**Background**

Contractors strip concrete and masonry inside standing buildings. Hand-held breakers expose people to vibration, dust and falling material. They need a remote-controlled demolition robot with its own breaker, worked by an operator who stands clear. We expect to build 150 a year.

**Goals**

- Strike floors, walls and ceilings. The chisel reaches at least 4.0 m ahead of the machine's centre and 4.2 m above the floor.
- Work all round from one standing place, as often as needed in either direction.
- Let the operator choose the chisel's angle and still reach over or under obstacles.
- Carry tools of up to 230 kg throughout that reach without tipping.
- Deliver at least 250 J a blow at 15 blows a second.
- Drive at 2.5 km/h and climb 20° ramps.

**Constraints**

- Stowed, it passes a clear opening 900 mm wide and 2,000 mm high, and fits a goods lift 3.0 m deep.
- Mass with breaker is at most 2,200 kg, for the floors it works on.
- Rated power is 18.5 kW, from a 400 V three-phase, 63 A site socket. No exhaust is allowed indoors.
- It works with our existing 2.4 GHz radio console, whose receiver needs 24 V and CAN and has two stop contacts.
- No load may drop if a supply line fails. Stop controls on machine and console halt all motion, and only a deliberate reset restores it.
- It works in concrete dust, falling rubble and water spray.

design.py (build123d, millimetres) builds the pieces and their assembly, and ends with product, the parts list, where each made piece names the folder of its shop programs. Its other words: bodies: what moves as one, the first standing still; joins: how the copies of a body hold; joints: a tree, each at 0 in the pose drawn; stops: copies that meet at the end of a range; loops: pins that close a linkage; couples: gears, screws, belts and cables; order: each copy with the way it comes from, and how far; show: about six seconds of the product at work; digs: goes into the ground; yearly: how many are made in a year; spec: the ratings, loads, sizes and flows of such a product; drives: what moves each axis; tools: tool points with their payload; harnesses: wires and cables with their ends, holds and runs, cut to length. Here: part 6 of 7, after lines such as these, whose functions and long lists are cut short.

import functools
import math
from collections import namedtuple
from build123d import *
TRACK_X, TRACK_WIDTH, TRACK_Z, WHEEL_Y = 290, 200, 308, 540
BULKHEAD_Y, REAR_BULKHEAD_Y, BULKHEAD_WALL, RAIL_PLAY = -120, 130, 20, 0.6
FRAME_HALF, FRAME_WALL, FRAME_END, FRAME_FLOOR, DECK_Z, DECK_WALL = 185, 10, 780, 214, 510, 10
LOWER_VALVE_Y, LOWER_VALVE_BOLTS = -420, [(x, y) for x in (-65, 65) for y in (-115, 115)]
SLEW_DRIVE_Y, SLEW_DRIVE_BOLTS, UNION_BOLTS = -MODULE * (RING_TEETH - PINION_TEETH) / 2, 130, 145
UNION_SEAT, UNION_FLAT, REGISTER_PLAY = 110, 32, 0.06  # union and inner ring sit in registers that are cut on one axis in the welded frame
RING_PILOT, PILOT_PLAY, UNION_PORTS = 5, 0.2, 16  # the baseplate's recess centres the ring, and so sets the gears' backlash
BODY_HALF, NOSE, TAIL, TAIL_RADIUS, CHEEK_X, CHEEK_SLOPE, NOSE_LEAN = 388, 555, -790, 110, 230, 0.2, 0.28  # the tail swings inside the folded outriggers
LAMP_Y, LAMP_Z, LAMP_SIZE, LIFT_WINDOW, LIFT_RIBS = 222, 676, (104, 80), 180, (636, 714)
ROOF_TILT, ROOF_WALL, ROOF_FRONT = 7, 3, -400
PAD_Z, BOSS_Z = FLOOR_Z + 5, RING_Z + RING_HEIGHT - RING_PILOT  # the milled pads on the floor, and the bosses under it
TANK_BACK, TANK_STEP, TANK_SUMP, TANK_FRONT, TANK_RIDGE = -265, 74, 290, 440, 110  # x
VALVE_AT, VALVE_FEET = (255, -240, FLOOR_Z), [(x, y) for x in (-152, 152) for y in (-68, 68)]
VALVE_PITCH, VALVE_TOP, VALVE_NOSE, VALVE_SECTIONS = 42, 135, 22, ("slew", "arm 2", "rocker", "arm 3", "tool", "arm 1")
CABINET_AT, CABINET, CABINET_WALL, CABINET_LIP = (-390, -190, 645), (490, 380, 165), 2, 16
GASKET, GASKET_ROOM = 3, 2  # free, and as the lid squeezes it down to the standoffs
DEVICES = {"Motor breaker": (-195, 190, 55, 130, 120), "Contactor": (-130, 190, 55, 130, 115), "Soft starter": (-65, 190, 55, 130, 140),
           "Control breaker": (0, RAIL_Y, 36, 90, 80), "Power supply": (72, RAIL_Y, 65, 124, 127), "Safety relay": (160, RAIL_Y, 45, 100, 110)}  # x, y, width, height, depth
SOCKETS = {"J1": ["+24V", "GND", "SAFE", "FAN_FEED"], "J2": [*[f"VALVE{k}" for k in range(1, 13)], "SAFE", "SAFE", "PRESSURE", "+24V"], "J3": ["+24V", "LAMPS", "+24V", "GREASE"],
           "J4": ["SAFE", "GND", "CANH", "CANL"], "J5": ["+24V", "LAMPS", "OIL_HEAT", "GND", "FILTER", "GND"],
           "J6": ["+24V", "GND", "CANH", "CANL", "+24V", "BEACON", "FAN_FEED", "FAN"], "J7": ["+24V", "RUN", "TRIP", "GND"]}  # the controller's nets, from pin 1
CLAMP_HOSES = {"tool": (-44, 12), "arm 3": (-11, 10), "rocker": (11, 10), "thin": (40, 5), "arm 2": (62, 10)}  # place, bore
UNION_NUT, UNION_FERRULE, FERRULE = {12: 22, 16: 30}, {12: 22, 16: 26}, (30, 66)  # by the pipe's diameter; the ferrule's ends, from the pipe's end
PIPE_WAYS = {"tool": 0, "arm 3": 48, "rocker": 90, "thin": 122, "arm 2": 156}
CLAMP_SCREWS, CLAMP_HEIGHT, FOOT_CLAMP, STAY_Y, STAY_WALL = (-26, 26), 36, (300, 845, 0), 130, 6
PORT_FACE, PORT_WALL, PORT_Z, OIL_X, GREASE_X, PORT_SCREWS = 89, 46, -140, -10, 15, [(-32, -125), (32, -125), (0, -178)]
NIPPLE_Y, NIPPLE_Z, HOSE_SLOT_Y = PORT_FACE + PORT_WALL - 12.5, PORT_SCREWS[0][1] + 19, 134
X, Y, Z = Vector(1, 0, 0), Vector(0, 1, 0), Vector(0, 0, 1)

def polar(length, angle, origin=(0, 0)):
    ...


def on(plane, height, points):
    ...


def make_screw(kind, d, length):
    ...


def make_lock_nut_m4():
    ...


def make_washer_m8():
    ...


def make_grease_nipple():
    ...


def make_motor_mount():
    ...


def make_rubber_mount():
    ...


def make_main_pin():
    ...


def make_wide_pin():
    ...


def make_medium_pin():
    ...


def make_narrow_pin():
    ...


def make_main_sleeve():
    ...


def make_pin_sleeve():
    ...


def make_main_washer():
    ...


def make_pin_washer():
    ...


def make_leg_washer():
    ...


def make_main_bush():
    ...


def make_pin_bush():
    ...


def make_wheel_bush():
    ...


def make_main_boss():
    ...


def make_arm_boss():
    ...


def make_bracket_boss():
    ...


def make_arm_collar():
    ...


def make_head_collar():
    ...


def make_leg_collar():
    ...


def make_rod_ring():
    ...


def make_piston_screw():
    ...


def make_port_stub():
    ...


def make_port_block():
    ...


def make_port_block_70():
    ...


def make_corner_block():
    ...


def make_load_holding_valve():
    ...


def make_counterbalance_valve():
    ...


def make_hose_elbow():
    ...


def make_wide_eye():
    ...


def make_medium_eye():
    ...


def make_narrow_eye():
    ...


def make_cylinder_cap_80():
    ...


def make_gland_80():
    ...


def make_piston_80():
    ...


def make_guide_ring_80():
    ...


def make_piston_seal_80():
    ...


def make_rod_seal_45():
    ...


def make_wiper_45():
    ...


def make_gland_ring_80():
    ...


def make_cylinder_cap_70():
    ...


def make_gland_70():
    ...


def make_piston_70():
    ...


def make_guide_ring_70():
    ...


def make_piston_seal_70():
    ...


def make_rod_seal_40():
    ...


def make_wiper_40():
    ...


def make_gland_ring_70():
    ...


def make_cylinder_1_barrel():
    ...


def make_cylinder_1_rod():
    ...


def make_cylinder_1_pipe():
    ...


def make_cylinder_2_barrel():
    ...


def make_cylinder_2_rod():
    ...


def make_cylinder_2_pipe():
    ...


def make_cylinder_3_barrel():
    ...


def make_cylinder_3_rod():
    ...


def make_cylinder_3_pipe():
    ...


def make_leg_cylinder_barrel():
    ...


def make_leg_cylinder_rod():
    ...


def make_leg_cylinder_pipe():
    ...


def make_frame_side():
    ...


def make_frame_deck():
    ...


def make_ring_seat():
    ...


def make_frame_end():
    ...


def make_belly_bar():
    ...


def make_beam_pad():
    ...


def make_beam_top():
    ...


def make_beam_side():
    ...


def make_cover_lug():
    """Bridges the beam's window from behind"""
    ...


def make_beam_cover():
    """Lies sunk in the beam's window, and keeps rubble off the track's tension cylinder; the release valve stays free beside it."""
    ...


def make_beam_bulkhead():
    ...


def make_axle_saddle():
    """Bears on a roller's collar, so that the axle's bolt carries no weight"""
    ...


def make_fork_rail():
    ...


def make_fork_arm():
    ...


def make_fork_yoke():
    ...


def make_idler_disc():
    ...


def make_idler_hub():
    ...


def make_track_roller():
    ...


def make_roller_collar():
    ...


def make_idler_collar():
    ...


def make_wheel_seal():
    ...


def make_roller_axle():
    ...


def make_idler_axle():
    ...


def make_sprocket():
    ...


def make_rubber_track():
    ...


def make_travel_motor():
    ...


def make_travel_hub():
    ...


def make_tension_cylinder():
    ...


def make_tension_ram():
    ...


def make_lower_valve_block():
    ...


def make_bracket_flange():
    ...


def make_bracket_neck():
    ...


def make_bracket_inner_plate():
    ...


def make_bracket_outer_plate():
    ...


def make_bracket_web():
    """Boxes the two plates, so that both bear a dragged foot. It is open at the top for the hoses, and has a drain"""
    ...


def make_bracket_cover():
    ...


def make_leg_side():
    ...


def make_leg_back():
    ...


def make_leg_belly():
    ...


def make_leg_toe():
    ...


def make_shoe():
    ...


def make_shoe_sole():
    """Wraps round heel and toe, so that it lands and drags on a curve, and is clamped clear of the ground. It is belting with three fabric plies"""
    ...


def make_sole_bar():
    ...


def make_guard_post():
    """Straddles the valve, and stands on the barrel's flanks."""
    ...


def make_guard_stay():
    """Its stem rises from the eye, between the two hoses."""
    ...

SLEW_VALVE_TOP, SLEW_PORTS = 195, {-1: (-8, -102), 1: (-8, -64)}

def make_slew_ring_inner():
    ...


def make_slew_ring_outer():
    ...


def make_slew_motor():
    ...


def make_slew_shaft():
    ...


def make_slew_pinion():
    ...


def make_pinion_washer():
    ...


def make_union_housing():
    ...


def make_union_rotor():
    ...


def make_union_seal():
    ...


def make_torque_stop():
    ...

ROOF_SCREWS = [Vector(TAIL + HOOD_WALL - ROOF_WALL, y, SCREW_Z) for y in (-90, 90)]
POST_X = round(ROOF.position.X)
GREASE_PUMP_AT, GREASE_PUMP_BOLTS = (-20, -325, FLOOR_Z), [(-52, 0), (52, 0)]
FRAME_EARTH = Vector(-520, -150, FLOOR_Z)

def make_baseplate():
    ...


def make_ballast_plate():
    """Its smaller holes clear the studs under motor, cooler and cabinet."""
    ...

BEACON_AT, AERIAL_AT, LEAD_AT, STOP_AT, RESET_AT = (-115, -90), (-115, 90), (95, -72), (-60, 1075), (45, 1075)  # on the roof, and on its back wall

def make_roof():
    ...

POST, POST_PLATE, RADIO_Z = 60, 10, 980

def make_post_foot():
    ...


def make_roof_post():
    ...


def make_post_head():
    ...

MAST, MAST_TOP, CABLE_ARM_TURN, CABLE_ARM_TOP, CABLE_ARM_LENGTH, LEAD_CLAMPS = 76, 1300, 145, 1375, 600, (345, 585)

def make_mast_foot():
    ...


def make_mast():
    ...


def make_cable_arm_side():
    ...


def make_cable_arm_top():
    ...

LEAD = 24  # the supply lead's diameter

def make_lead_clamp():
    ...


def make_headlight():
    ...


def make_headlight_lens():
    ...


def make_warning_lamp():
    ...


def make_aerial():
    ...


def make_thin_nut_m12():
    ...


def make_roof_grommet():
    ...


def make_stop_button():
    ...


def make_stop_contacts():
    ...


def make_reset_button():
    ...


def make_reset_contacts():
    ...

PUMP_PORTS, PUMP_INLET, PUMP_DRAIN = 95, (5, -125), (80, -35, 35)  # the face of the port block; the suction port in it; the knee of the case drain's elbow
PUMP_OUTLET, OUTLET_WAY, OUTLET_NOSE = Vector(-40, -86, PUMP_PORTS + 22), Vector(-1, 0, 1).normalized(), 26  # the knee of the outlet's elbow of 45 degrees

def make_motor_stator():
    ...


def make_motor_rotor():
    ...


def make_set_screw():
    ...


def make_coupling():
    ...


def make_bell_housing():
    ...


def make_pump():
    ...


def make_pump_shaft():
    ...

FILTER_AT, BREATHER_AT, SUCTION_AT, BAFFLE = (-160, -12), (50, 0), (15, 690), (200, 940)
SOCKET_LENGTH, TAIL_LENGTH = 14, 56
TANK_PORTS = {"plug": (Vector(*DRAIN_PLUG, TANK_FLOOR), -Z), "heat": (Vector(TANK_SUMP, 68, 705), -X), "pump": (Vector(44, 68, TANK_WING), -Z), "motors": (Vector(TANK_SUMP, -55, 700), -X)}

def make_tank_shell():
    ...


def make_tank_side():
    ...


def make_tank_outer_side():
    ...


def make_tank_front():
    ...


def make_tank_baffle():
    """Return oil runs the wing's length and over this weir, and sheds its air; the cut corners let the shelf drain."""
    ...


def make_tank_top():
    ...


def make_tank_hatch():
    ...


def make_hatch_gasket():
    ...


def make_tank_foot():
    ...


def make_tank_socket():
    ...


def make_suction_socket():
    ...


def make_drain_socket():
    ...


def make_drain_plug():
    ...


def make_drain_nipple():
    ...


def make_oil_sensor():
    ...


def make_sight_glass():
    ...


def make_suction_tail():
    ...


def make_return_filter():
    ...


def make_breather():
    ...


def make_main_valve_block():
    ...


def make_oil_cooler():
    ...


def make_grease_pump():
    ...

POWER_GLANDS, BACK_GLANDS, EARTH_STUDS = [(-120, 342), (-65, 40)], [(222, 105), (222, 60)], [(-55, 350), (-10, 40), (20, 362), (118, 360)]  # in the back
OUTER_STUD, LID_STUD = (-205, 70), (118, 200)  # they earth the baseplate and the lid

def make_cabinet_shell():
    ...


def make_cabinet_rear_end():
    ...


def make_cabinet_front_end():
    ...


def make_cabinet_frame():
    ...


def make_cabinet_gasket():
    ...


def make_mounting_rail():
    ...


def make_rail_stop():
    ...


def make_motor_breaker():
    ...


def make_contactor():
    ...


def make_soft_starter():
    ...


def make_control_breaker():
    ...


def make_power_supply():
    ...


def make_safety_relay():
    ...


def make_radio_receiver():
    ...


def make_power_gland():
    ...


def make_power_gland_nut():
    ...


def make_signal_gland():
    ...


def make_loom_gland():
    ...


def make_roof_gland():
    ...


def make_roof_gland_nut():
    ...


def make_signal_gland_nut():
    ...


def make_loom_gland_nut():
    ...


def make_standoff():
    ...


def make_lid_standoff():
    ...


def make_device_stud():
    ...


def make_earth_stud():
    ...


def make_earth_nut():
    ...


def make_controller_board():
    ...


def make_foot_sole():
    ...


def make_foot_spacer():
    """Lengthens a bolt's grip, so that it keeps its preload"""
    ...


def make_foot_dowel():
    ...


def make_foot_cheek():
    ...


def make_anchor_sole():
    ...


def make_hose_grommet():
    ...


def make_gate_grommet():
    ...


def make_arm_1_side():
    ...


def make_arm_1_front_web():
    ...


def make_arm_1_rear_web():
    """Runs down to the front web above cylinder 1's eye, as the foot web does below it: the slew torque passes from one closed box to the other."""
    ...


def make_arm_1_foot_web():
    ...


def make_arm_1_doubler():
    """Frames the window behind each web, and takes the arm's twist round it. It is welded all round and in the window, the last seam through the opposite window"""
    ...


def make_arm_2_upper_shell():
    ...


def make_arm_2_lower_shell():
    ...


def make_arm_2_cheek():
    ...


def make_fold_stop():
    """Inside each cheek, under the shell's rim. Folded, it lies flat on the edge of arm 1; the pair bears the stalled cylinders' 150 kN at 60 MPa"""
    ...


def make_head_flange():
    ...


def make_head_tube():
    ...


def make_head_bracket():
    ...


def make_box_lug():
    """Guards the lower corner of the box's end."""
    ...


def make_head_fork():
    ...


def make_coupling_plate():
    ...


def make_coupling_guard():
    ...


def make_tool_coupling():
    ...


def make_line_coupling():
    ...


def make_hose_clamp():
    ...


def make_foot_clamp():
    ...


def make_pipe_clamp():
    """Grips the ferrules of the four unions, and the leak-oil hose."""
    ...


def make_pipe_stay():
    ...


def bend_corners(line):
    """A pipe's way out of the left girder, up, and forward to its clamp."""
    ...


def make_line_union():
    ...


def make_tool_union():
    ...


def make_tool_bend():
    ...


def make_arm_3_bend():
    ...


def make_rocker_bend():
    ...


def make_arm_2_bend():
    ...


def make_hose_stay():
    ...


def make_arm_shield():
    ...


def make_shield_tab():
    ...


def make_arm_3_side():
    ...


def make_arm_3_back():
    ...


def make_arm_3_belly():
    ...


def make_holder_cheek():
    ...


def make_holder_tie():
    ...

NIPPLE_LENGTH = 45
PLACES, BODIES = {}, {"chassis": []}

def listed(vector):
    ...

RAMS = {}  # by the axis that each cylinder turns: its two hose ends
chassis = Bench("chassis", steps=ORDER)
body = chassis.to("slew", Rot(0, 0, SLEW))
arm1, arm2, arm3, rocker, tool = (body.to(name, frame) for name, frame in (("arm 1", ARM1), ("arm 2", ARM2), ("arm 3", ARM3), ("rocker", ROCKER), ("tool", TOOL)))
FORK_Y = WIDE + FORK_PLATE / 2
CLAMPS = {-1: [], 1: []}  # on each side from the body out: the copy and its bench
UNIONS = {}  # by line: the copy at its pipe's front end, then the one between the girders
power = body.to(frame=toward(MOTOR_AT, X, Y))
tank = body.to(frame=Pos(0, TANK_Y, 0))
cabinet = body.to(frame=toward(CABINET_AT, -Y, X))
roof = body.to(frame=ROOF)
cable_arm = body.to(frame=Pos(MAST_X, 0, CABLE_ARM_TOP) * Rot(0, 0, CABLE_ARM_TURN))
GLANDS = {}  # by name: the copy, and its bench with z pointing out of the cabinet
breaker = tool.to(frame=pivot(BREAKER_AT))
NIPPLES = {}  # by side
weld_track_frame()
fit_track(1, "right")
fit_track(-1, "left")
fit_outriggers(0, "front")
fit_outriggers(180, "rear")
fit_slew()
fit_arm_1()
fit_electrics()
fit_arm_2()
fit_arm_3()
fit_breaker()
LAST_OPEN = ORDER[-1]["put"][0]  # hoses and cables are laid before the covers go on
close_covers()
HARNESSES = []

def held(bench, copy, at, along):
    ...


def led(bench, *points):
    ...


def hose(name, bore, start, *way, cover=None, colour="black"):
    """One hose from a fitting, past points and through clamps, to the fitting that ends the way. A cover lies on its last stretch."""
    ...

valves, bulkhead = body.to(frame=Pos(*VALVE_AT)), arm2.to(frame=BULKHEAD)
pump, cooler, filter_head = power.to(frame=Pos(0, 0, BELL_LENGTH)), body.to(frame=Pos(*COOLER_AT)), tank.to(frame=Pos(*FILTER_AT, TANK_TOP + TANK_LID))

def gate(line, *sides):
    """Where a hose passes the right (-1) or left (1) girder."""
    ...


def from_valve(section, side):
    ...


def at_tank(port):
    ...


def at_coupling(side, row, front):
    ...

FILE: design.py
def lay_arm_hoses(side, hand):
    for line, (at, bore) in CLAMP_HOSES.items():
        foot, shoulder, elbow, wrist = [held(seat, copy, (0, at if k or side < 0 else PIPE_WAYS[line], CLAMP_HEIGHT / 2), X * (-side if k else -1)) for k, (copy, seat) in enumerate(CLAMPS[side])]
        z = FOOT_CLAMP[1] + at
        if line != "thin" and side > 0:
            (front, inner), (start, *_, end) = UNIONS[line], bend_corners(line)
            hose(f"{line} crossover", bore, from_valve(line, side), *led(body, (start.X + 24, -122, start.Z)), body.end(inner, "fitting", start - Y * FERRULE[1], -Y))
            way = [body.end(front, "fitting", end + X * FERRULE[1], X)]
        elif line != "thin":
            apex, radius = {"tool": (50, 120), "arm 3": (82, 100), "rocker": (64, 100), "arm 2": (40, 100)}[line]
            way = [from_valve(line, side), *led(body, *[(*polar(radius, turn, (apex + radius, -112 - radius)), z) for turn in (250, 180, 110)]), foot]
        elif side > 0:  # leak oil of the tool
            way = [filter_head.end("Return filter-1", "fitting", (31, -23.5, 30), (0.8, -0.6, 0)), *led(body, (-10, 138, 1095), (60, 138, 980), (180, 128, 908)), foot]
        else:  # chisel paste
            way = [body.to(frame=Pos(*GREASE_PUMP_AT)).end("Grease pump-1", "fitting", (38, 0, 70), X), *led(body, (68, -328, 770), (42, -275, 868), (60, -165, z), (150, -116, z)), foot]
        if line == "arm 2":
            hose(f"{hand} arm 2", bore, *way, *led(body, (470, side * 112, 1010), (610, side * 55, 1085)), RAMS[line]["ports"][side > 0])
            continue
        way += [*led(body, (590, side * 112, z + 5), (760 - 1.1 * at, side * 104, 1010)), shoulder,
                *led(arm2, (-95 - 0.9 * at, side * 112, -70), (90, side * 112, 95 + at)), elbow, wrist]
        if line == "arm 3":
            hose(f"{hand} arm 3", bore, *way, *led(arm2, (915, side * 92, 12), (1015, side * 42, -64)), RAMS[line]["ports"][side > 0], cover="grey spiral")
        else:
            row, y, sag = {"rocker": (0, 108, -150), "thin": (1, 150, -205), "tool": (2, 128, -255)}[line]
            hose(f"{hand} {line}", bore, *way, *led(arm2, (960, side * (y - 14), at + 20), (1210 + 15 * row, side * y, sag), (1440 + 15 * row, side * y, 15 - 50 * row)), at_coupling(side, row, False))
    hose(f"{hand} cylinder 4", 10, at_coupling(side, 0, True), *led(arm3, (20, side * 150, 95), (230, side * 130, 90)), RAMS["rocker"]["ports"][side > 0], cover="spiral")
    swing = [(105, 170, 155), (290, 235, 235), (515, 260, 255), (725, 240, 185), (865, 185, 30)] if side > 0 else [(70, -150, 50), (190, -225, -30), (330, -262, -125), (560, -268, -140), (730, -240, -105), (850, -190, -85)]
    hose(f"{hand} breaker", 12, at_coupling(side, 2, True), *led(arm3, *swing), *led(breaker, (-side * OIL_X, side * (HOSE_SLOT_Y + 2), 25)),
         breaker.end(NIPPLES[side], "fitting", (-side * OIL_X, side * NIPPLE_Y, NIPPLE_Z + NIPPLE_LENGTH), Z), cover="grey spiral", colour="grey")
    hose(f"{hand} arm 1", 10, from_valve("arm 1", side), *led(body, (140, -158 + 20 * side, 950), (-70, -55 + 40 * side, 945)), RAMS["arm 1"]["ports"][side > 0])
    x, y = SLEW_PORTS[side]
    arch = on(Plane.XZ, -VALVE_AT[1] - 22 * side, [polar(79, turn, (71, 880)) for turn in (20, 90, 160)])
    hose(f"{hand} slew", 6, from_valve("slew", side), *led(body, *arch), body.end("Slew motor-1", "fitting", (x, SLEW_DRIVE_Y + y, PAD_Z + SLEW_VALVE_TOP), Z))

def lay_power_hoses():
    hose("suction", 32, tank.end("Suction socket-1", "fitting", (TANK_SUMP - SOCKET_LENGTH - TAIL_LENGTH, *SUCTION_AT), -X, drawn="Suction tail-2"),
         pump.end("Pump-1", "fitting", (*PUMP_INLET, PUMP_PORTS + TAIL_LENGTH), Z, drawn="Suction tail-1"))
    hose("pressure", 16, pump.end("Pump-1", "fitting", PUMP_OUTLET + OUTLET_WAY * OUTLET_NOSE, OUTLET_WAY), *led(body, (88, FORK_Y, 733)), *gate("pressure", -1), valves.end("Main valve block-1", "fitting", (-147, 52, 105), Y))
    hose("return", 16, valves.end("Main valve block-1", "fitting", (-147, 52, 62), Y), *gate("return", -1),
         *led(body, (92, 5, 688), (0, 52, 692), (-110, 8, 712), (-180, -FORK_Y, 722), (-240, -130, 700), (-350, -128, 662)), cooler.end("Oil cooler-1", "fitting", (30, -25, 22), X))
    hose("cooler", 16, cooler.end("Oil cooler-1", "fitting", (30, 145, 360), X), *led(body, (-540, 85, 1040), (-340, 205, 1116)), filter_head.end("Return filter-1", "fitting", (-39, 0, 30), -X))
    for name, side in (("union pressure", -1), ("union return", 1)):
        y = side * UNION_PORTS
        hose(name, 10, valves.end("Main valve block-1", "fitting", (-48 + 15 * side, 52, 105), Y), *gate(name, -1), *led(body, (132 + y / 2, y - 12, 668)), body.end("Union rotor-1", "fitting", (UNION_FLAT, y, 660), X))
        hose(f"lower {name}", 10, chassis.end("Union housing-1", "fitting", (22 * side, -50.5, 470), -Y), chassis.end("Lower valve block-1", "fitting", (44 * side, LOWER_VALVE_Y + 130, 480), Y))
    hose("sensing", 5, pump.end("Pump-1", "fitting", (-30, 85, 130), -X), *led(body, (28, 138, 862), (44, 118, 785), (62, 55, 750)), *gate("sensing", -1), valves.end("Main valve block-1", "fitting", (-160, 52, 127), Y))
    hose("union sensing", 5, valves.end("Main valve block-1", "fitting", (-105, 52, 110), Y), *gate("union sensing", -1), *led(body, (100, -22, 714)), body.end("Union rotor-1", "fitting", (UNION_FLAT, -UNION_PORTS, 706), X))
    hose("lower sensing", 5, chassis.end("Union housing-1", "fitting", (0, -55, 445), -Y), chassis.end("Lower valve block-1", "fitting", (0, LOWER_VALVE_Y + 130, 455), Y))
    hose("case drain", 10, pump.end("Pump-1", "fitting", Vector(PUMP_DRAIN) + Z * VALVE_NOSE, Z), *led(body, (18, 308, 812)), at_tank("pump"))
    hose("slew drain", 6, body.end("Slew motor-1", "fitting", (-42, SLEW_DRIVE_Y + 15, 805), -X), *led(body, (-120, -128, 775), (-138, -FORK_Y, 730), (-105, -22, 705)), body.end("Union rotor-1", "fitting", (-UNION_FLAT, -10, 695), -X))
    hose("union drain", 6, body.end("Union rotor-1", "fitting", (UNION_FLAT, UNION_PORTS, 706), X), *led(body, (110, 24, 712)), *gate("drain", 1), *led(body, (195, 160, 702)), at_tank("motors"))
    hose("chisel paste", 5, at_coupling(-1, 1, True), *led(arm3, (90, -112, 45), (300, -150, 10), (470, -160, -75), (670, -175, -125), (860, -160, -75)), *led(breaker, (20, -HOSE_SLOT_Y, 25)),
         breaker.end("Grease line nipple-1", "fitting", (GREASE_X, -NIPPLE_Y, NIPPLE_Z + NIPPLE_LENGTH), Z), cover="spiral")


def lay_chassis_hoses(side, hand, number):
    block = chassis.to(frame=Pos(0, LOWER_VALVE_Y, 0))
    for k, port in enumerate("AB"):
        for end, ahead in (("front", -1), ("rear", 1)):
            ram, z = RAMS[f"{end} {hand} leg"], 445 + 25 * (k if side * ahead < 0 else 1 - k)  # the lower hose turns up outside the upper one
            feed = [block.end("Lower valve block-1", "fitting", (side * 25, -130, z), -Y)] if ahead < 0 else [block.end("Lower valve block-1", "fitting", (side * 68, 130, z), Y), *led(chassis, (side * 85, 0, z))]
            hose(f"{end} {hand} leg {port}", 6, *feed, *led(chassis, (side * 25, ahead * FRAME_END, z - 20)), *led(ram["root"], (68, 36 * k - 18, 525), (140, 56 * k - 28, 608)), ram["ports"][k])
        hose(f"{hand} travel {port}", 6, block.end("Lower valve block-1", "fitting", (side * (68 - 20 * k), 130, 418), Y), *led(chassis, (side * (130 - 25 * k), 0, 380)),
             chassis.end(f"Travel motor-{number}", "fitting", (side * (150 - 25 * k), WHEEL_Y - 65, TRACK_Z), -Y))
    hose(f"{hand} travel drain", 6, chassis.end(f"Travel motor-{number}", "fitting", (side * 138, WHEEL_Y - 46, TRACK_Z + 46), Vector(0, -1, 1).normalized()), *led(chassis, (side * 110, 330, 415), (side * 30, 170, 425)),
         chassis.end("Union housing-1", "fitting", (side * 22, 50.5, 425), Y))
    hose(f"{hand} tension", 5, block.end("Lower valve block-1", "fitting", (side * 80, 100, 480), X * side), *led(chassis, (side * 140, -180, 470), (side * 150, -20, 410), (side * 190, 35, 372), (side * 250, 0, 366)),
         chassis.end(f"Tension cylinder-{number}", "fitting", (side * (TRACK_X - 37), BULKHEAD_Y - 40, 366), Y))


for side, hand, number in ((-1, "right", 1), (1, "left", 2)):
    lay_arm_hoses(side, hand)
    lay_chassis_hoses(-side, hand, number)
lay_power_hoses()

# ================================================================ wiring
# 400 V 34 A: supply lead > motor breaker > contactor > soft starter > motor cable; the earth has its own studs, and straps to the lid and the baseplate.
# The supply lead runs on to a 63 A plug at the site's residual-current breaker, and is drawn cut off behind the cable arm
# +24V 3.2 A: control breaker > power supply > J1; feeds the controller, headlights 1.7 A (J3, J5), grease pump 1 A (J3), beacon and radio (J6), starter input (J7).
# FAN_FEED 24 V 3.8 A, 11 A as it starts: the supply's third output > J1 > fan (J6). With all else running that is 20 A, which is the supply's steady rating.
# SAFE 24 V 5 A: power supply > safety relay > J1; feeds the main valves (J2) and, through the slip ring, the lower valves (J4). Brakes and load-holding valves shut without pressure.
# The stop button, or the radio in series with it, opens both channels of the safety relay, which drops SAFE and the contactor.
# It closes again only on the reset button or the console's start key, and only if the contactor's mirror contact has closed. Inputs: oil pressure (J2), oil heat and filter (J5), starter trip (J7).


def loom(name, ends, holds, *runs, wires=(), cables=(), after=LAST_OPEN):
    HARNESSES.append({"name": name, "after": after, "ends": ends, "holds": holds, "runs": list(runs), "wires": list(wires), "cables": list(cables)})


def terminals(device, way, z=55, pitch=17):
    """A row of terminals in the top (1) or bottom (-1) of a device."""
    x, y, _, tall, _ = DEVICES[device]
    return cabinet.end(f"{device}-1", "ferrule", (x, y + way * tall / 2, z), Y * way, row=listed(cabinet.way(X)), pitch=pitch)


def earth(k, out):
    return cabinet.end(f"Earth stud-{k + 1}", "ring M6", (*EARTH_STUDS[k], CABINET_WALL), out, row=listed(cabinet.way(Z)))


def socket(ref):
    return {"board": "Controller board-1", "ref": ref, "fitted_in_place": True}  # the housing goes on after the wires have passed their gland


def gland(name):
    copy, seat = GLANDS[name]
    return held(seat, copy, (0, 0, 24), Z)


def stripped(at):
    return {"by": "strip", "body": "slew", **held(cabinet, None, (*at, 22), Z)}


def sleeved(*via):
    return {"via": list(via), "cover": "braid"}


def phases(a, b, size="10 mm2", amps=34, count=3):
    return [[f"L{k}", f"{a}.{k}", f"{b}.{k}", f"{size} 600 V {colour}", amps] for k, colour in enumerate(("brown", "black", "grey")[:count], 1)]


def cable(kind, a, b, nets, amps, colours=("brown", "black", "grey", "green-yellow"), **more):
    return {"kind": kind, "from": a, "to": b, "cores": [[net, str(k + 1), str(k + 1), colours[k % len(colours)], amps[k]] for k, net in enumerate(nets)], **more}


def pairs(ref, first=0, **amps):
    """Two wires from a socket of the controller to each unit in turn."""
    units = [(unit, pin) for unit in amps for pin in (1, 2)]
    return [[SOCKETS[ref][k], f"board.{k + 1}", f"{unit}.{pin}", "0.75 mm2 " + ("red", "blue")[pin - 1], amps[unit]] for k, (unit, pin) in enumerate(units, first)]


MAINS, BUS_COLOURS, BUS_CABLE = (["L1", "L2", "L3", "PE"], (34, 34, 34, 0)), ("red", "black", "white", "blue"), "4x0.75 screened CAN cable, twisted pairs"
loom("Supply lead", {"site": {"by": "open", "body": "slew", "at": listed(cable_arm.point(900, 0, 500)), "out": [0, 0, 1]}, "strip": stripped(POWER_GLANDS[0]), "breaker": terminals("Motor breaker", 1, 70), "earth": earth(0, -Y)},
     {"gland": gland("supply"), **{f"clamp {k}": held(cable_arm, f"Lead clamp-{k}", (x, 0, CLAMP_HEIGHT / 2), X) for k, x in enumerate(LEAD_CLAMPS, 1)}},
     ["strip", 46, "gland", 860, *led(roof, (*LEAD_AT, -40), (*LEAD_AT, 50)), *led(cable_arm, (40, 0, 30)), "clamp 1", 248, "clamp 2", 1095, *led(cable_arm, (830, 0, -130)), "site"],
     ["strip", 160, *led(cabinet, (-160, 320, 80)), "breaker"], ["strip", 200, *led(cabinet, (-90, 310, 65), (-58, 285, 30)), "earth"],
     cables=[cable("4x10 rubber cable H07RN-F", "site", "strip", *MAINS, d=LEAD)], wires=[*phases("strip", "breaker"), ["PE", "strip.4", "earth.1", "10 mm2 green-yellow"]])
loom("Breaker link", {"a": terminals("Motor breaker", -1), "b": terminals("Contactor", -1)}, {}, ["a", 155, *led(cabinet, (-162, 60, 55)), "b"], wires=phases("a", "b"))
loom("Starter link", {"a": terminals("Contactor", 1, 78), "b": terminals("Soft starter", 1, 98)}, {}, ["a", 150, *led(cabinet, (-98, 310, 112)), "b"], wires=phases("a", "b"))
loom("Motor cable", {"starter": terminals("Soft starter", -1, 75), "earth": earth(1, Y), "strip": stripped(POWER_GLANDS[1]), "motor": power.end("Motor stator-1", "mould", (-65, 160, -150), -X)}, {"gland": gland("motor")},
     ["strip", 47, "gland", 545, *led(body, (-490, -85, 760), (-480, 30, 930)), "motor"], ["strip", 110, "starter"], ["strip", 185, *led(cabinet, (-42, 68, 62), (-12, 100, 30)), "earth"],
     cables=[cable("4x10 rubber cable H07RN-F", "motor", "strip", *MAINS, d=LEAD)], wires=[*phases("strip", "starter"), ["PE", "strip.4", "earth.1", "10 mm2 green-yellow"]])
loom("Control feed", {"a": terminals("Motor breaker", -1, 18), "b": terminals("Control breaker", -1, 25)}, {}, ["a", 300, *led(cabinet, (-150, 92, 16), (-70, 100, 14), (-5, 150, 20)), "b"], wires=phases("a", "b", "6 mm2", 1, 2))
loom("Power supply feed", {"a": terminals("Control breaker", 1, 40), "b": terminals("Power supply", 1, 40, 10), "earth": earth(2, X)}, {},
     ["a", 110, *led(cabinet, (35, 352, 45)), "b"], ["b", 75, "earth"], wires=[*phases("a", "b", "1.5 mm2", 1, 2), ["PE", "b.3", "earth.1", "1.5 mm2 green-yellow"]])
loom("24 V loom", {"psu": terminals("Power supply", -1, 60, 8), "relay": terminals("Safety relay", -1, 60, 7), "coil": terminals("Contactor", -1, 82, 8), "board": socket("J1")}, {"fork": held(cabinet, None, (72, 158, 62), -Y)},
     ["psu", 41, "fork", 59, "board"], ["fork", 148, *led(cabinet, (125, 140, 70)), "relay"], sleeved("fork", 280, *led(cabinet, (0, 95, 110), (-95, 85, 110)), "coil"),
     wires=[["+24V", "psu.1", "board.1", "1.5 mm2 red", 3.2], ["FAN_FEED", "psu.6", "board.4", "1.5 mm2 brown", 3.8], ["GND", "psu.3", "board.2", "2.5 mm2 blue", 12], ["+24V_B", "psu.2", "relay.1", "1.5 mm2 red", 5], ["GND", "psu.4", "relay.2", "0.75 mm2 blue", 0.1],
            ["SAFE", "relay.3", "board.3", "1.5 mm2 orange", 5], ["COIL", "relay.4", "coil.1", "0.75 mm2 orange", 0.3], ["GND", "psu.5", "coil.2", "0.75 mm2 blue", 0.3],
            ["Y1", "relay.5", "coil.3", "0.75 mm2 white", 0.05], ["Y2", "relay.6", "coil.4", "0.75 mm2 white", 0.05]])
loom("Starter control", {"board": socket("J7"), "starter": terminals("Soft starter", -1, 40, 6)}, {}, ["board", 160, *led(cabinet, (10, 120, 55), (-45, 98, 48)), "starter"],
     wires=[[net, f"board.{k}", f"starter.{k}", "0.75 mm2 violet", 0.05] for k, net in enumerate(SOCKETS["J7"], 1)])
loom("Stop cable", {"relay": terminals("Safety relay", 1, 60, 7), "radio": body.end("Radio receiver-1", "M12 8", (POST_X + 48, -40, RADIO_Z - 20), -Y)}, {"gland": gland("stop")},
     ["relay", 91, "gland", 500, *led(body, (-290, -225, 1115), (-440, -150, 1050), (-525, -135, 955)), "radio"], cables=[cable("6x0.5 cable", "relay", "radio", ["S11", "S12", "S21", "S22", "S33", "S34"], [0.05] * 6, (*BUS_COLOURS, "brown", "grey"))])
loom("Button cable", {"radio": body.end("Radio receiver-1", "M12 4", (POST_X + 52, -28, RADIO_Z + 60), Z, keyed="B coding"), "button": body.end("Stop contacts-1", "screw", (ROOF_SCREWS[0].X + 47, *STOP_AT), X, row=listed(body.way(Y)), pitch=6)}, {},
     ["radio", 270, *led(body, (-580, -45, 1122), (-650, -55, 1100)), "button"], cables=[cable("4x0.75 cable", "radio", "button", ["S13", "S14", "S23", "S24"], [0.05] * 4, BUS_COLOURS)])
loom("Reset cable", {"radio": body.end("Radio receiver-1", "M8 3", (POST_X + 48, 40, RADIO_Z + 20), Y), "button": body.end("Reset contacts-1", "screw", (ROOF_SCREWS[0].X + 47, *RESET_AT), X, row=listed(body.way(Y)), pitch=6)}, {},
     ["radio", 260, *led(body, (-590, 110, 1030), (-660, 55, 1070)), "button"], cables=[cable("2x0.5 cable", "radio", "button", ["S33", "S34"], [0.05] * 2)])
loom("Frame earth strap", {"stud": cabinet.end("Earth stud-5", "ring M6", (*OUTER_STUD, 0), -Y, row=listed(cabinet.way(-Z))), "frame": body.end("Cap screw M6x12-1", "ring M6", FRAME_EARTH, -X, row=[0, 0, 1])}, {},
     ["stud", 152, *led(body, (-588, -168, 652)), "frame"], wires=[["PE", "stud.1", "frame.1", "10 mm2 green-yellow"]])
loom("Lid earth strap", {"stud": earth(3, -Y), "lid": cabinet.end("Earth stud-6", "ring M6", (*LID_STUD, CABINET[2] + GASKET_ROOM), Y, row=listed(cabinet.way(-Z)))}, {},
     ["stud", 340, *led(cabinet, (118, 300, 35), (118, 335, 105), (118, 290, 152)), "lid"], wires=[["PE", "stud.1", "lid.1", "6 mm2 green-yellow"]], after="Earth nut-6")
loom("Valve cable", {"board": socket("J2"), "valves": valves.end("Main valve block-1", "M23 19", (-167, -15, 75), -X)}, {"gland": gland("valves")}, ["board", 122, "gland", 148, "valves"],
     cables=[cable("16x0.75 cable", "board", "valves", SOCKETS["J2"], [0.4] * 12 + [2.4, 2.4, 0.02, 0.02], ["black"])])
loom("Slip ring cable", {"board": socket("J4"), "ring": body.end("Union rotor-1", "M12 4", (-28, 0, 745), -X)}, {"gland": gland("bus")},
     ["board", 230, *led(cabinet, (195, 108, 85)), "gland", 255, *led(body, (-162, -FORK_Y, 755), (-135, -22, 752)), "ring"], cables=[cable(BUS_CABLE, "board", "ring", SOCKETS["J4"], (3, 3, 0.05, 0.05), BUS_COLOURS)])
loom("Lower valve cable", {"ring": chassis.end("Union housing-1", "M12 4", (0, -55, 415), -Y), "valves": chassis.end("Lower valve block-1", "M12 4", (0, LOWER_VALVE_Y + 130, 425), Y)}, {},
     ["ring", 165, "valves"], cables=[cable(BUS_CABLE, "ring", "valves", SOCKETS["J4"], (3, 3, 0.05, 0.05), BUS_COLOURS)])
loom("Right loom", {"board": socket("J3"), "lamp": body.end("Headlight-1", "lead", (NOSE - 60, -LAMP_Y, 700), -X), "pump": body.to(frame=Pos(*GREASE_PUMP_AT)).end("Grease pump-1", "Deutsch 2", (-38, 0, 45), -X)},
     {"gland": gland("right"), "fork": held(body, None, (-85, -285, 725), -Z)},
     sleeved("board", 130, "gland", 65, "fork", 665, *led(body, (-20, -275, 655), (130, -262, 636), (400, -240, 636)), "lamp"), sleeved("fork", 95, *led(body, (-108, -305, 685)), "pump"), wires=pairs("J3", lamp=0.85, pump=1))
loom("Left loom", {"board": socket("J5"), "lamp": body.end("Headlight-2", "lead", (NOSE - 60, LAMP_Y, 700), -X), "heat": tank.end("Oil sensor-1", "lead", TANK_PORTS["heat"][0] - X * (SOCKET_LENGTH + 9), -X),
                   "filter": filter_head.end("Return filter-1", "lead", (-23.5, -31, 30), (-0.6, -0.8, 0))}, {"gland": gland("left"), "fork": held(body, None, (-90, 132, 660), (0.9, 0.44, 0))},
     sleeved("board", 130, *led(cabinet, (198, 55, 50)), "gland", 355, *led(body, (-160, -FORK_Y, 692), (-160, FORK_Y, 692)), "fork", 655,
             *led(body, (40, 185, 636), (125, 215, 634), (420, 215, 634)), "lamp"),
     sleeved("fork", 455, *led(body, (20, 215, 640), (90, 290, 650), (190, 306, 700)), "heat"), sleeved("fork", 570, *led(body, (-45, 135, 720), (-110, 135, 900), (-200, 138, 1080)), "filter"), wires=pairs("J5", lamp=0.85, heat=0.01, filter=0.01))
loom("Roof loom", {"board": socket("J6"), "radio": body.end("Radio receiver-1", "M12 4", (POST_X + 48, -40, RADIO_Z + 20), -Y), "beacon": roof.end("Warning lamp-1", "lead", (*BEACON_AT, ROOF_WALL - 16), -Z),
                   "fan": cooler.end("Oil cooler-1", "Deutsch 2", (80, 0, 200), X)}, {"gland": gland("roof"), "fork": held(body, None, (-545, -165, 1075), (-0.9, 0.44, 0))},
     sleeved("board", 300, *led(cabinet, (210, 200, 55)), "gland", 435, *led(body, (-235, -270, 1100), (-400, -225, 1075)), "fork", 150, *led(body, (-580, -145, 1030)), "radio"),
     sleeved("fork", 220, *led(body, (-670, -108, 1100)), "beacon"), sleeved("fork", 290, *led(body, (-600, -140, 1010), (-590, -115, 890)), "fan"),
     cables=[cable(BUS_CABLE, "board", "radio", SOCKETS["J6"][:4], (0.2, 0.2, 0.05, 0.05), BUS_COLOURS)], wires=pairs("J6", 4, beacon=0.2, fan=3.8))
loom("Aerial lead", {"radio": body.end("Radio receiver-1", "SMA", (POST_X + 48, 28, RADIO_Z + 60), Z), "aerial": roof.end("Aerial-1", "mould", (*AERIAL_AT, ROOF_WALL - 16), -Z)}, {},
     ["radio", 232, *led(body, (-595, 62, 1095), (-675, 88, 1094)), "aerial"], cables=[{"kind": "coax", "d": 3, "from": "radio", "to": "aerial"}])


if __name__ == "__main__":
    assembly = Compound(children=[
        *[place * make_frame_deck() for place in PLACES["Frame deck"]],  # Frame deck
        *[place * make_frame_side() for place in PLACES["Frame side"]],  # Frame side
        *[place * make_ring_seat() for place in PLACES["Ring seat"]],  # Ring seat
        *[place * make_belly_bar() for place in PLACES["Belly bar"]],  # Belly bar
        *[place * make_frame_end() for place in PLACES["Frame end"]],  # Frame end
        *[place * make_beam_pad() for place in PLACES["Beam pad"]],  # Beam pad
        *[place * make_beam_top() for place in PLACES["Beam top"]],  # Beam top
        *[place * make_beam_side() for place in PLACES["Beam side"]],  # Beam side
        *[place * make_beam_bulkhead() for place in PLACES["Beam bulkhead"]],  # Beam bulkhead
        *[place * make_fork_rail() for place in PLACES["Fork rail"]],  # Fork rail
        *[place * make_axle_saddle() for place in PLACES["Axle saddle"]],  # Axle saddle
        *[place * make_cover_lug() for place in PLACES["Cover lug"]],  # Cover lug
        *[place * make_track_roller() for place in PLACES["Track roller"]],  # Track roller
        *[place * make_wheel_bush() for place in PLACES["Wheel bush"]],  # Wheel bush
        *[place * make_roller_axle() for place in PLACES["Roller axle"]],  # Roller axle
        *[place * make_wheel_seal() for place in PLACES["Wheel seal"]],  # Wheel seal
        *[place * make_roller_collar() for place in PLACES["Roller collar"]],  # Roller collar
        *[place * make_grease_nipple() for place in PLACES["Grease nipple"]],  # Grease nipple
        *[place * make_screw("Hex bolt", 12, 30) for place in PLACES["Hex bolt M12x30"]],  # Hex bolt M12x30
        *[place * make_idler_hub() for place in PLACES["Idler hub"]],  # Idler hub
        *[place * make_idler_disc() for place in PLACES["Idler disc"]],  # Idler disc
        *[place * make_idler_axle() for place in PLACES["Idler axle"]],  # Idler axle
        *[place * make_idler_collar() for place in PLACES["Idler collar"]],  # Idler collar
        *[place * make_fork_yoke() for place in PLACES["Fork yoke"]],  # Fork yoke
        *[place * make_fork_arm() for place in PLACES["Fork arm"]],  # Fork arm
        *[place * make_tension_cylinder() for place in PLACES["Tension cylinder"]],  # Tension cylinder
        *[place * make_tension_ram() for place in PLACES["Tension ram"]],  # Tension ram
        *[place * make_screw("Hex bolt", 12, 45) for place in PLACES["Hex bolt M12x45"]],  # Hex bolt M12x45
        *[place * make_screw("Countersunk screw", 12, 35) for place in PLACES["Countersunk screw M12x35"]],  # Countersunk screw M12x35
        *[place * make_screw("Hex bolt", 12, 35) for place in PLACES["Hex bolt M12x35"]],  # Hex bolt M12x35
        *[place * make_beam_cover() for place in PLACES["Beam cover"]],  # Beam cover
        *[place * make_screw("Hex bolt", 12, 25) for place in PLACES["Hex bolt M12x25"]],  # Hex bolt M12x25
        *[place * make_travel_motor() for place in PLACES["Travel motor"]],  # Travel motor
        *[place * make_travel_hub() for place in PLACES["Travel hub"]],  # Travel hub
        *[place * make_sprocket() for place in PLACES["Sprocket"]],  # Sprocket
        *[place * make_screw("Cap screw", 10, 35) for place in PLACES["Cap screw M10x35"]],  # Cap screw M10x35
        *[place * make_screw("Cap screw", 12, 30) for place in PLACES["Cap screw M12x30"]],  # Cap screw M12x30
        *[place * make_rubber_track() for place in PLACES["Rubber track"]],  # Rubber track
        *[place * make_bracket_inner_plate() for place in PLACES["Bracket inner plate"]],  # Bracket inner plate
        *[place * make_bracket_neck() for place in PLACES["Bracket neck"]],  # Bracket neck
        *[place * make_bracket_flange() for place in PLACES["Bracket flange"]],  # Bracket flange
        *[place * make_bracket_boss() for place in PLACES["Bracket boss"]],  # Bracket boss
        *[place * make_bracket_web() for place in PLACES["Bracket web"]],  # Bracket web
        *[place * make_bracket_outer_plate() for place in PLACES["Bracket outer plate"]],  # Bracket outer plate
        *[place * make_pin_bush() for place in PLACES["Pin bush"]],  # Pin bush
        *[place * make_bracket_cover() for place in PLACES["Bracket cover"]],  # Bracket cover
        *[place * make_screw("Button screw", 8, 16) for place in PLACES["Button screw M8x16"]],  # Button screw M8x16
        *[place * make_screw("Hex bolt", 16, 35) for place in PLACES["Hex bolt M16x35"]],  # Hex bolt M16x35
        *[place * make_leg_back() for place in PLACES["Leg back"]],  # Leg back
        *[place * make_leg_side() for place in PLACES["Leg side"]],  # Leg side
        *[place * make_leg_toe() for place in PLACES["Leg toe"]],  # Leg toe
        *[place * make_leg_belly() for place in PLACES["Leg belly"]],  # Leg belly
        *[place * make_leg_collar() for place in PLACES["Leg collar"]],  # Leg collar
        *[place * make_shoe() for place in PLACES["Shoe"]],  # Shoe
        *[place * make_shoe_sole() for place in PLACES["Shoe sole"]],  # Shoe sole
        *[place * make_sole_bar() for place in PLACES["Sole bar"]],  # Sole bar
        *[place * make_screw("Hex bolt", 10, 30) for place in PLACES["Hex bolt M10x30"]],  # Hex bolt M10x30
        *[place * make_leg_cylinder_barrel() for place in PLACES["Leg cylinder barrel"]],  # Leg cylinder barrel
        *[place * make_port_stub() for place in PLACES["Port stub"]],  # Port stub
        *[place * make_port_block_70() for place in PLACES["Port block 70"]],  # Port block 70
        *[place * make_leg_cylinder_pipe() for place in PLACES["Leg cylinder pipe"]],  # Leg cylinder pipe
        *[place * make_corner_block() for place in PLACES["Corner block"]],  # Corner block
        *[place * make_cylinder_cap_70() for place in PLACES["Cylinder cap 70"]],  # Cylinder cap 70
        *[place * make_narrow_eye() for place in PLACES["Narrow eye"]],  # Narrow eye
        *[place * make_guard_post() for place in PLACES["Guard post"]],  # Guard post
        *[place * make_guard_stay() for place in PLACES["Guard stay"]],  # Guard stay
        *[place * make_load_holding_valve() for place in PLACES["Load holding valve"]],  # Load holding valve
        *[place * make_screw("Cap screw", 6, 25) for place in PLACES["Cap screw M6x25"]],  # Cap screw M6x25
        *[place * make_hose_elbow() for place in PLACES["Hose elbow"]],  # Hose elbow
        *[place * make_leg_cylinder_rod() for place in PLACES["Leg cylinder rod"]],  # Leg cylinder rod
        *[place * make_wide_eye() for place in PLACES["Wide eye"]],  # Wide eye
        *[place * make_gland_70() for place in PLACES["Gland 70"]],  # Gland 70
        *[place * make_rod_seal_40() for place in PLACES["Rod seal 40"]],  # Rod seal 40
        *[place * make_wiper_40() for place in PLACES["Wiper 40"]],  # Wiper 40
        *[place * make_gland_ring_70() for place in PLACES["Gland ring 70"]],  # Gland ring 70
        *[place * make_rod_ring() for place in PLACES["Rod ring"]],  # Rod ring
        *[place * make_piston_70() for place in PLACES["Piston 70"]],  # Piston 70
        *[place * make_piston_seal_70() for place in PLACES["Piston seal 70"]],  # Piston seal 70
        *[place * make_piston_screw() for place in PLACES["Piston screw"]],  # Piston screw
        *[place * make_guide_ring_70() for place in PLACES["Guide ring 70"]],  # Guide ring 70
        *[place * make_narrow_pin() for place in PLACES["Narrow pin"]],  # Narrow pin
        *[place * make_pin_sleeve() for place in PLACES["Pin sleeve"]],  # Pin sleeve
        *[place * make_pin_washer() for place in PLACES["Pin washer"]],  # Pin washer
        *[place * make_wide_pin() for place in PLACES["Wide pin"]],  # Wide pin
        *[place * make_leg_washer() for place in PLACES["Leg washer"]],  # Leg washer
        *[place * make_lower_valve_block() for place in PLACES["Lower valve block"]],  # Lower valve block
        *[place * make_screw("Cap screw", 10, 25) for place in PLACES["Cap screw M10x25"]],  # Cap screw M10x25
        *[place * make_union_housing() for place in PLACES["Union housing"]],  # Union housing
        *[place * make_union_rotor() for place in PLACES["Union rotor"]],  # Union rotor
        *[place * make_slew_ring_inner() for place in PLACES["Slew ring inner"]],  # Slew ring inner
        *[place * make_slew_ring_outer() for place in PLACES["Slew ring outer"]],  # Slew ring outer
        *[place * make_screw("Cap screw", 12, 55) for place in PLACES["Cap screw M12x55"]],  # Cap screw M12x55
        *[place * make_baseplate() for place in PLACES["Baseplate"]],  # Baseplate
        *[place * make_ballast_plate() for place in PLACES["Ballast plate"]],  # Ballast plate
        *[place * make_screw("Hex bolt", 16, 60) for place in PLACES["Hex bolt M16x60"]],  # Hex bolt M16x60
        *[place * make_screw("Cap screw", 12, 50) for place in PLACES["Cap screw M12x50"]],  # Cap screw M12x50
        *[place * make_union_seal() for place in PLACES["Union seal"]],  # Union seal
        *[place * make_torque_stop() for place in PLACES["Torque stop"]],  # Torque stop
        *[place * make_slew_motor() for place in PLACES["Slew motor"]],  # Slew motor
        *[place * make_slew_shaft() for place in PLACES["Slew shaft"]],  # Slew shaft
        *[place * make_slew_pinion() for place in PLACES["Slew pinion"]],  # Slew pinion
        *[place * make_pinion_washer() for place in PLACES["Pinion washer"]],  # Pinion washer
        *[place * make_foot_cheek() for place in PLACES["Foot cheek"]],  # Foot cheek
        *[place * make_foot_sole() for place in PLACES["Foot sole"]],  # Foot sole
        *[place * make_anchor_sole() for place in PLACES["Anchor sole"]],  # Anchor sole
        *[place * make_hose_stay() for place in PLACES["Hose stay"]],  # Hose stay
        *[place * make_pipe_stay() for place in PLACES["Pipe stay"]],  # Pipe stay
        *[place * make_hose_grommet() for place in PLACES["Hose grommet"]],  # Hose grommet
        *[place * make_gate_grommet() for place in PLACES["Gate grommet"]],  # Gate grommet
        *[place * make_foot_dowel() for place in PLACES["Foot dowel"]],  # Foot dowel
        *[place * make_foot_spacer() for place in PLACES["Foot spacer"]],  # Foot spacer
        *[place * make_screw("Cap screw", 20, 80) for place in PLACES["Cap screw M20x80"]],  # Cap screw M20x80
        *[place * make_foot_clamp() for place in PLACES["Foot clamp"]],  # Foot clamp
        *[place * make_screw("Cap screw", 6, 45) for place in PLACES["Cap screw M6x45"]],  # Cap screw M6x45
        *[place * make_pipe_clamp() for place in PLACES["Pipe clamp"]],  # Pipe clamp
        *[place * make_tool_union() for place in PLACES["Tool union"]],  # Tool union
        *[place * make_tool_bend() for place in PLACES["Tool bend"]],  # Tool bend
        *[place * make_line_union() for place in PLACES["Line union"]],  # Line union
        *[place * make_arm_3_bend() for place in PLACES["Arm 3 bend"]],  # Arm 3 bend
        *[place * make_rocker_bend() for place in PLACES["Rocker bend"]],  # Rocker bend
        *[place * make_arm_2_bend() for place in PLACES["Arm 2 bend"]],  # Arm 2 bend
        *[place * make_arm_1_side() for place in PLACES["Arm 1 side"]],  # Arm 1 side
        *[place * make_main_boss() for place in PLACES["Main boss"]],  # Main boss
        *[place * make_arm_1_front_web() for place in PLACES["Arm 1 front web"]],  # Arm 1 front web
        *[place * make_arm_1_rear_web() for place in PLACES["Arm 1 rear web"]],  # Arm 1 rear web
        *[place * make_arm_1_foot_web() for place in PLACES["Arm 1 foot web"]],  # Arm 1 foot web
        *[place * make_arm_1_doubler() for place in PLACES["Arm 1 doubler"]],  # Arm 1 doubler
        *[place * make_arm_collar() for place in PLACES["Arm collar"]],  # Arm collar
        *[place * make_main_bush() for place in PLACES["Main bush"]],  # Main bush
        *[place * make_main_pin() for place in PLACES["Main pin"]],  # Main pin
        *[place * make_main_sleeve() for place in PLACES["Main sleeve"]],  # Main sleeve
        *[place * make_main_washer() for place in PLACES["Main washer"]],  # Main washer
        *[place * make_cylinder_1_barrel() for place in PLACES["Cylinder 1 barrel"]],  # Cylinder 1 barrel
        *[place * make_port_block() for place in PLACES["Port block"]],  # Port block
        *[place * make_cylinder_1_pipe() for place in PLACES["Cylinder 1 pipe"]],  # Cylinder 1 pipe
        *[place * make_cylinder_cap_80() for place in PLACES["Cylinder cap 80"]],  # Cylinder cap 80
        *[place * make_counterbalance_valve() for place in PLACES["Counterbalance valve"]],  # Counterbalance valve
        *[place * make_cylinder_1_rod() for place in PLACES["Cylinder 1 rod"]],  # Cylinder 1 rod
        *[place * make_medium_eye() for place in PLACES["Medium eye"]],  # Medium eye
        *[place * make_gland_80() for place in PLACES["Gland 80"]],  # Gland 80
        *[place * make_rod_seal_45() for place in PLACES["Rod seal 45"]],  # Rod seal 45
        *[place * make_wiper_45() for place in PLACES["Wiper 45"]],  # Wiper 45
        *[place * make_gland_ring_80() for place in PLACES["Gland ring 80"]],  # Gland ring 80
        *[place * make_piston_80() for place in PLACES["Piston 80"]],  # Piston 80
        *[place * make_piston_seal_80() for place in PLACES["Piston seal 80"]],  # Piston seal 80
        *[place * make_guide_ring_80() for place in PLACES["Guide ring 80"]],  # Guide ring 80
        *[place * make_medium_pin() for place in PLACES["Medium pin"]],  # Medium pin
        *[place * make_motor_stator() for place in PLACES["Motor stator"]],  # Motor stator
        *[place * make_motor_rotor() for place in PLACES["Motor rotor"]],  # Motor rotor
        *[place * make_coupling() for place in PLACES["Coupling"]],  # Coupling

        *[place * make_set_screw() for place in PLACES["Set screw"]],  # Set screw
        *[place * make_bell_housing() for place in PLACES["Bell housing"]],  # Bell housing
        *[place * make_pump() for place in PLACES["Pump"]],  # Pump
        *[place * make_pump_shaft() for place in PLACES["Pump shaft"]],  # Pump shaft
        *[place * make_suction_tail() for place in PLACES["Suction tail"]],  # Suction tail
        *[place * make_motor_mount() for place in PLACES["Motor mount"]],  # Motor mount
        *[place * make_screw("Hex bolt", 10, 25) for place in PLACES["Hex bolt M10x25"]],  # Hex bolt M10x25
        *[place * make_headlight() for place in PLACES["Headlight"]],  # Headlight
        *[place * make_headlight_lens() for place in PLACES["Headlight lens"]],  # Headlight lens
        *[place * make_screw("Cap screw", 8, 20) for place in PLACES["Cap screw M8x20"]],  # Cap screw M8x20
        *[place * make_tank_shell() for place in PLACES["Tank shell"]],  # Tank shell
        *[place * make_tank_front() for place in PLACES["Tank front"]],  # Tank front
        *[place * make_tank_baffle() for place in PLACES["Tank baffle"]],  # Tank baffle
        *[place * make_tank_side() for place in PLACES["Tank side"]],  # Tank side
        *[place * make_tank_outer_side() for place in PLACES["Tank outer side"]],  # Tank outer side
        *[place * make_tank_top() for place in PLACES["Tank top"]],  # Tank top
        *[place * make_tank_foot() for place in PLACES["Tank foot"]],  # Tank foot
        *[place * make_drain_socket() for place in PLACES["Drain socket"]],  # Drain socket
        *[place * make_drain_plug() for place in PLACES["Drain plug"]],  # Drain plug
        *[place * make_oil_sensor() for place in PLACES["Oil sensor"]],  # Oil sensor
        *[place * make_drain_nipple() for place in PLACES["Drain nipple"]],  # Drain nipple
        *[place * make_suction_socket() for place in PLACES["Suction socket"]],  # Suction socket
        *[place * make_tank_socket() for place in PLACES["Tank socket"]],  # Tank socket
        *[place * make_sight_glass() for place in PLACES["Sight glass"]],  # Sight glass
        *[place * make_hatch_gasket() for place in PLACES["Hatch gasket"]],  # Hatch gasket
        *[place * make_tank_hatch() for place in PLACES["Tank hatch"]],  # Tank hatch
        *[place * make_screw("Button screw", 6, 16) for place in PLACES["Button screw M6x16"]],  # Button screw M6x16
        *[place * make_return_filter() for place in PLACES["Return filter"]],  # Return filter
        *[place * make_screw("Cap screw", 8, 16) for place in PLACES["Cap screw M8x16"]],  # Cap screw M8x16
        *[place * make_breather() for place in PLACES["Breather"]],  # Breather
        *[place * make_screw("Hex bolt", 10, 35) for place in PLACES["Hex bolt M10x35"]],  # Hex bolt M10x35
        *[place * make_main_valve_block() for place in PLACES["Main valve block"]],  # Main valve block
        *[place * make_screw("Cap screw", 10, 45) for place in PLACES["Cap screw M10x45"]],  # Cap screw M10x45
        *[place * make_grease_pump() for place in PLACES["Grease pump"]],  # Grease pump
        *[place * make_cabinet_shell() for place in PLACES["Cabinet shell"]],  # Cabinet shell
        *[place * make_cabinet_rear_end() for place in PLACES["Cabinet rear end"]],  # Cabinet rear end
        *[place * make_cabinet_front_end() for place in PLACES["Cabinet front end"]],  # Cabinet front end
        *[place * make_cabinet_frame() for place in PLACES["Cabinet frame"]],  # Cabinet frame
        *[place * make_lid_standoff() for place in PLACES["Lid standoff"]],  # Lid standoff
        *[place * make_device_stud() for place in PLACES["Device stud"]],  # Device stud
        *[place * make_standoff() for place in PLACES["Standoff"]],  # Standoff
        *[place * make_earth_stud() for place in PLACES["Earth stud"]],  # Earth stud
        *[place * make_earth_nut() for place in PLACES["Earth nut"]],  # Earth nut
        *[place * make_cabinet_gasket() for place in PLACES["Cabinet gasket"]],  # Cabinet gasket
        *[place * make_screw("Cap screw", 4, 6) for place in PLACES["Cap screw M4x6"]],  # Cap screw M4x6
        *[place * make_power_gland() for place in PLACES["Power gland"]],  # Power gland
        *[place * make_power_gland_nut() for place in PLACES["Power gland nut"]],  # Power gland nut
        *[place * make_signal_gland() for place in PLACES["Signal gland"]],  # Signal gland
        *[place * make_signal_gland_nut() for place in PLACES["Signal gland nut"]],  # Signal gland nut
        *[place * make_roof_gland() for place in PLACES["Roof gland"]],  # Roof gland
        *[place * make_roof_gland_nut() for place in PLACES["Roof gland nut"]],  # Roof gland nut
        *[place * make_loom_gland() for place in PLACES["Loom gland"]],  # Loom gland
        *[place * make_loom_gland_nut() for place in PLACES["Loom gland nut"]],  # Loom gland nut
        *[place * make_mounting_rail() for place in PLACES["Mounting rail"]],  # Mounting rail
        *[place * make_lock_nut_m4() for place in PLACES["Lock nut M4"]],  # Lock nut M4
        *[place * make_motor_breaker() for place in PLACES["Motor breaker"]],  # Motor breaker
        *[place * make_contactor() for place in PLACES["Contactor"]],  # Contactor
        *[place * make_soft_starter() for place in PLACES["Soft starter"]],  # Soft starter
        *[place * make_control_breaker() for place in PLACES["Control breaker"]],  # Control breaker
        *[place * make_power_supply() for place in PLACES["Power supply"]],  # Power supply
        *[place * make_safety_relay() for place in PLACES["Safety relay"]],  # Safety relay
        *[place * make_rail_stop() for place in PLACES["Rail stop"]],  # Rail stop
        *[place * make_controller_board() for place in PLACES["Controller board"]],  # Controller board
        *[place * make_screw("Cap screw", 3, 6) for place in PLACES["Cap screw M3x6"]],  # Cap screw M3x6
        *[place * make_rubber_mount() for place in PLACES["Rubber mount"]],  # Rubber mount
        *[place * make_washer_m8() for place in PLACES["Washer M8"]],  # Washer M8
        *[place * make_screw("Hex bolt", 8, 10) for place in PLACES["Hex bolt M8x10"]],  # Hex bolt M8x10
        *[place * make_screw("Cap screw", 6, 12) for place in PLACES["Cap screw M6x12"]],  # Cap screw M6x12
        *[place * make_roof_post() for place in PLACES["Roof post"]],  # Roof post
        *[place * make_post_foot() for place in PLACES["Post foot"]],  # Post foot
        *[place * make_post_head() for place in PLACES["Post head"]],  # Post head
        *[place * make_radio_receiver() for place in PLACES["Radio receiver"]],  # Radio receiver
        *[place * make_screw("Cap screw", 4, 8) for place in PLACES["Cap screw M4x8"]],  # Cap screw M4x8
        *[place * make_oil_cooler() for place in PLACES["Oil cooler"]],  # Oil cooler
        *[place * make_screw("Hex bolt", 8, 12) for place in PLACES["Hex bolt M8x12"]],  # Hex bolt M8x12
        *[place * make_roof() for place in PLACES["Roof"]],  # Roof
        *[place * make_warning_lamp() for place in PLACES["Warning lamp"]],  # Warning lamp
        *[place * make_thin_nut_m12() for place in PLACES["Thin nut M12"]],  # Thin nut M12
        *[place * make_aerial() for place in PLACES["Aerial"]],  # Aerial
        *[place * make_roof_grommet() for place in PLACES["Roof grommet"]],  # Roof grommet
        *[place * make_stop_button() for place in PLACES["Stop button"]],  # Stop button
        *[place * make_stop_contacts() for place in PLACES["Stop contacts"]],  # Stop contacts
        *[place * make_reset_button() for place in PLACES["Reset button"]],  # Reset button
        *[place * make_reset_contacts() for place in PLACES["Reset contacts"]],  # Reset contacts
        *[place * make_mast() for place in PLACES["Mast"]],  # Mast
        *[place * make_mast_foot() for place in PLACES["Mast foot"]],  # Mast foot
        *[place * make_cable_arm_side() for place in PLACES["Cable arm side"]],  # Cable arm side
        *[place * make_cable_arm_top() for place in PLACES["Cable arm top"]],  # Cable arm top
        *[place * make_lead_clamp() for place in PLACES["Lead clamp"]],  # Lead clamp
        *[place * make_arm_2_upper_shell() for place in PLACES["Arm 2 upper shell"]],  # Arm 2 upper shell
        *[place * make_arm_2_lower_shell() for place in PLACES["Arm 2 lower shell"]],  # Arm 2 lower shell
        *[place * make_arm_2_cheek() for place in PLACES["Arm 2 cheek"]],  # Arm 2 cheek
        *[place * make_fold_stop() for place in PLACES["Fold stop"]],  # Fold stop
        *[place * make_head_flange() for place in PLACES["Head flange"]],  # Head flange
        *[place * make_head_tube() for place in PLACES["Head tube"]],  # Head tube
        *[place * make_head_bracket() for place in PLACES["Head bracket"]],  # Head bracket
        *[place * make_head_collar() for place in PLACES["Head collar"]],  # Head collar
        *[place * make_head_fork() for place in PLACES["Head fork"]],  # Head fork
        *[place * make_coupling_plate() for place in PLACES["Coupling plate"]],  # Coupling plate
        *[place * make_coupling_guard() for place in PLACES["Coupling guard"]],  # Coupling guard
        *[place * make_line_coupling() for place in PLACES["Line coupling"]],  # Line coupling
        *[place * make_tool_coupling() for place in PLACES["Tool coupling"]],  # Tool coupling
        *[place * make_arm_shield() for place in PLACES["Arm shield"]],  # Arm shield
        *[place * make_shield_tab() for place in PLACES["Shield tab"]],  # Shield tab
        *[place * make_screw("Hex bolt", 8, 16) for place in PLACES["Hex bolt M8x16"]],  # Hex bolt M8x16
        *[place * make_box_lug() for place in PLACES["Box lug"]],  # Box lug
        *[place * make_cylinder_2_barrel() for place in PLACES["Cylinder 2 barrel"]],  # Cylinder 2 barrel
        *[place * make_cylinder_2_pipe() for place in PLACES["Cylinder 2 pipe"]],  # Cylinder 2 pipe
        *[place * make_cylinder_2_rod() for place in PLACES["Cylinder 2 rod"]],  # Cylinder 2 rod
        *[place * make_hose_clamp() for place in PLACES["Hose clamp"]],  # Hose clamp
        *[place * make_arm_3_side() for place in PLACES["Arm 3 side"]],  # Arm 3 side
        *[place * make_arm_boss() for place in PLACES["Arm boss"]],  # Arm boss
        *[place * make_arm_3_back() for place in PLACES["Arm 3 back"]],  # Arm 3 back
        *[place * make_arm_3_belly() for place in PLACES["Arm 3 belly"]],  # Arm 3 belly
        *[place * make_cylinder_3_barrel() for place in PLACES["Cylinder 3 barrel"]],  # Cylinder 3 barrel
        *[place * make_cylinder_3_pipe() for place in PLACES["Cylinder 3 pipe"]],  # Cylinder 3 pipe
        *[place * make_cylinder_3_rod() for place in PLACES["Cylinder 3 rod"]],  # Cylinder 3 rod
        *[place * make_holder_tie() for place in PLACES["Holder tie"]],  # Holder tie
        *[place * make_holder_cheek() for place in PLACES["Holder cheek"]],  # Holder cheek
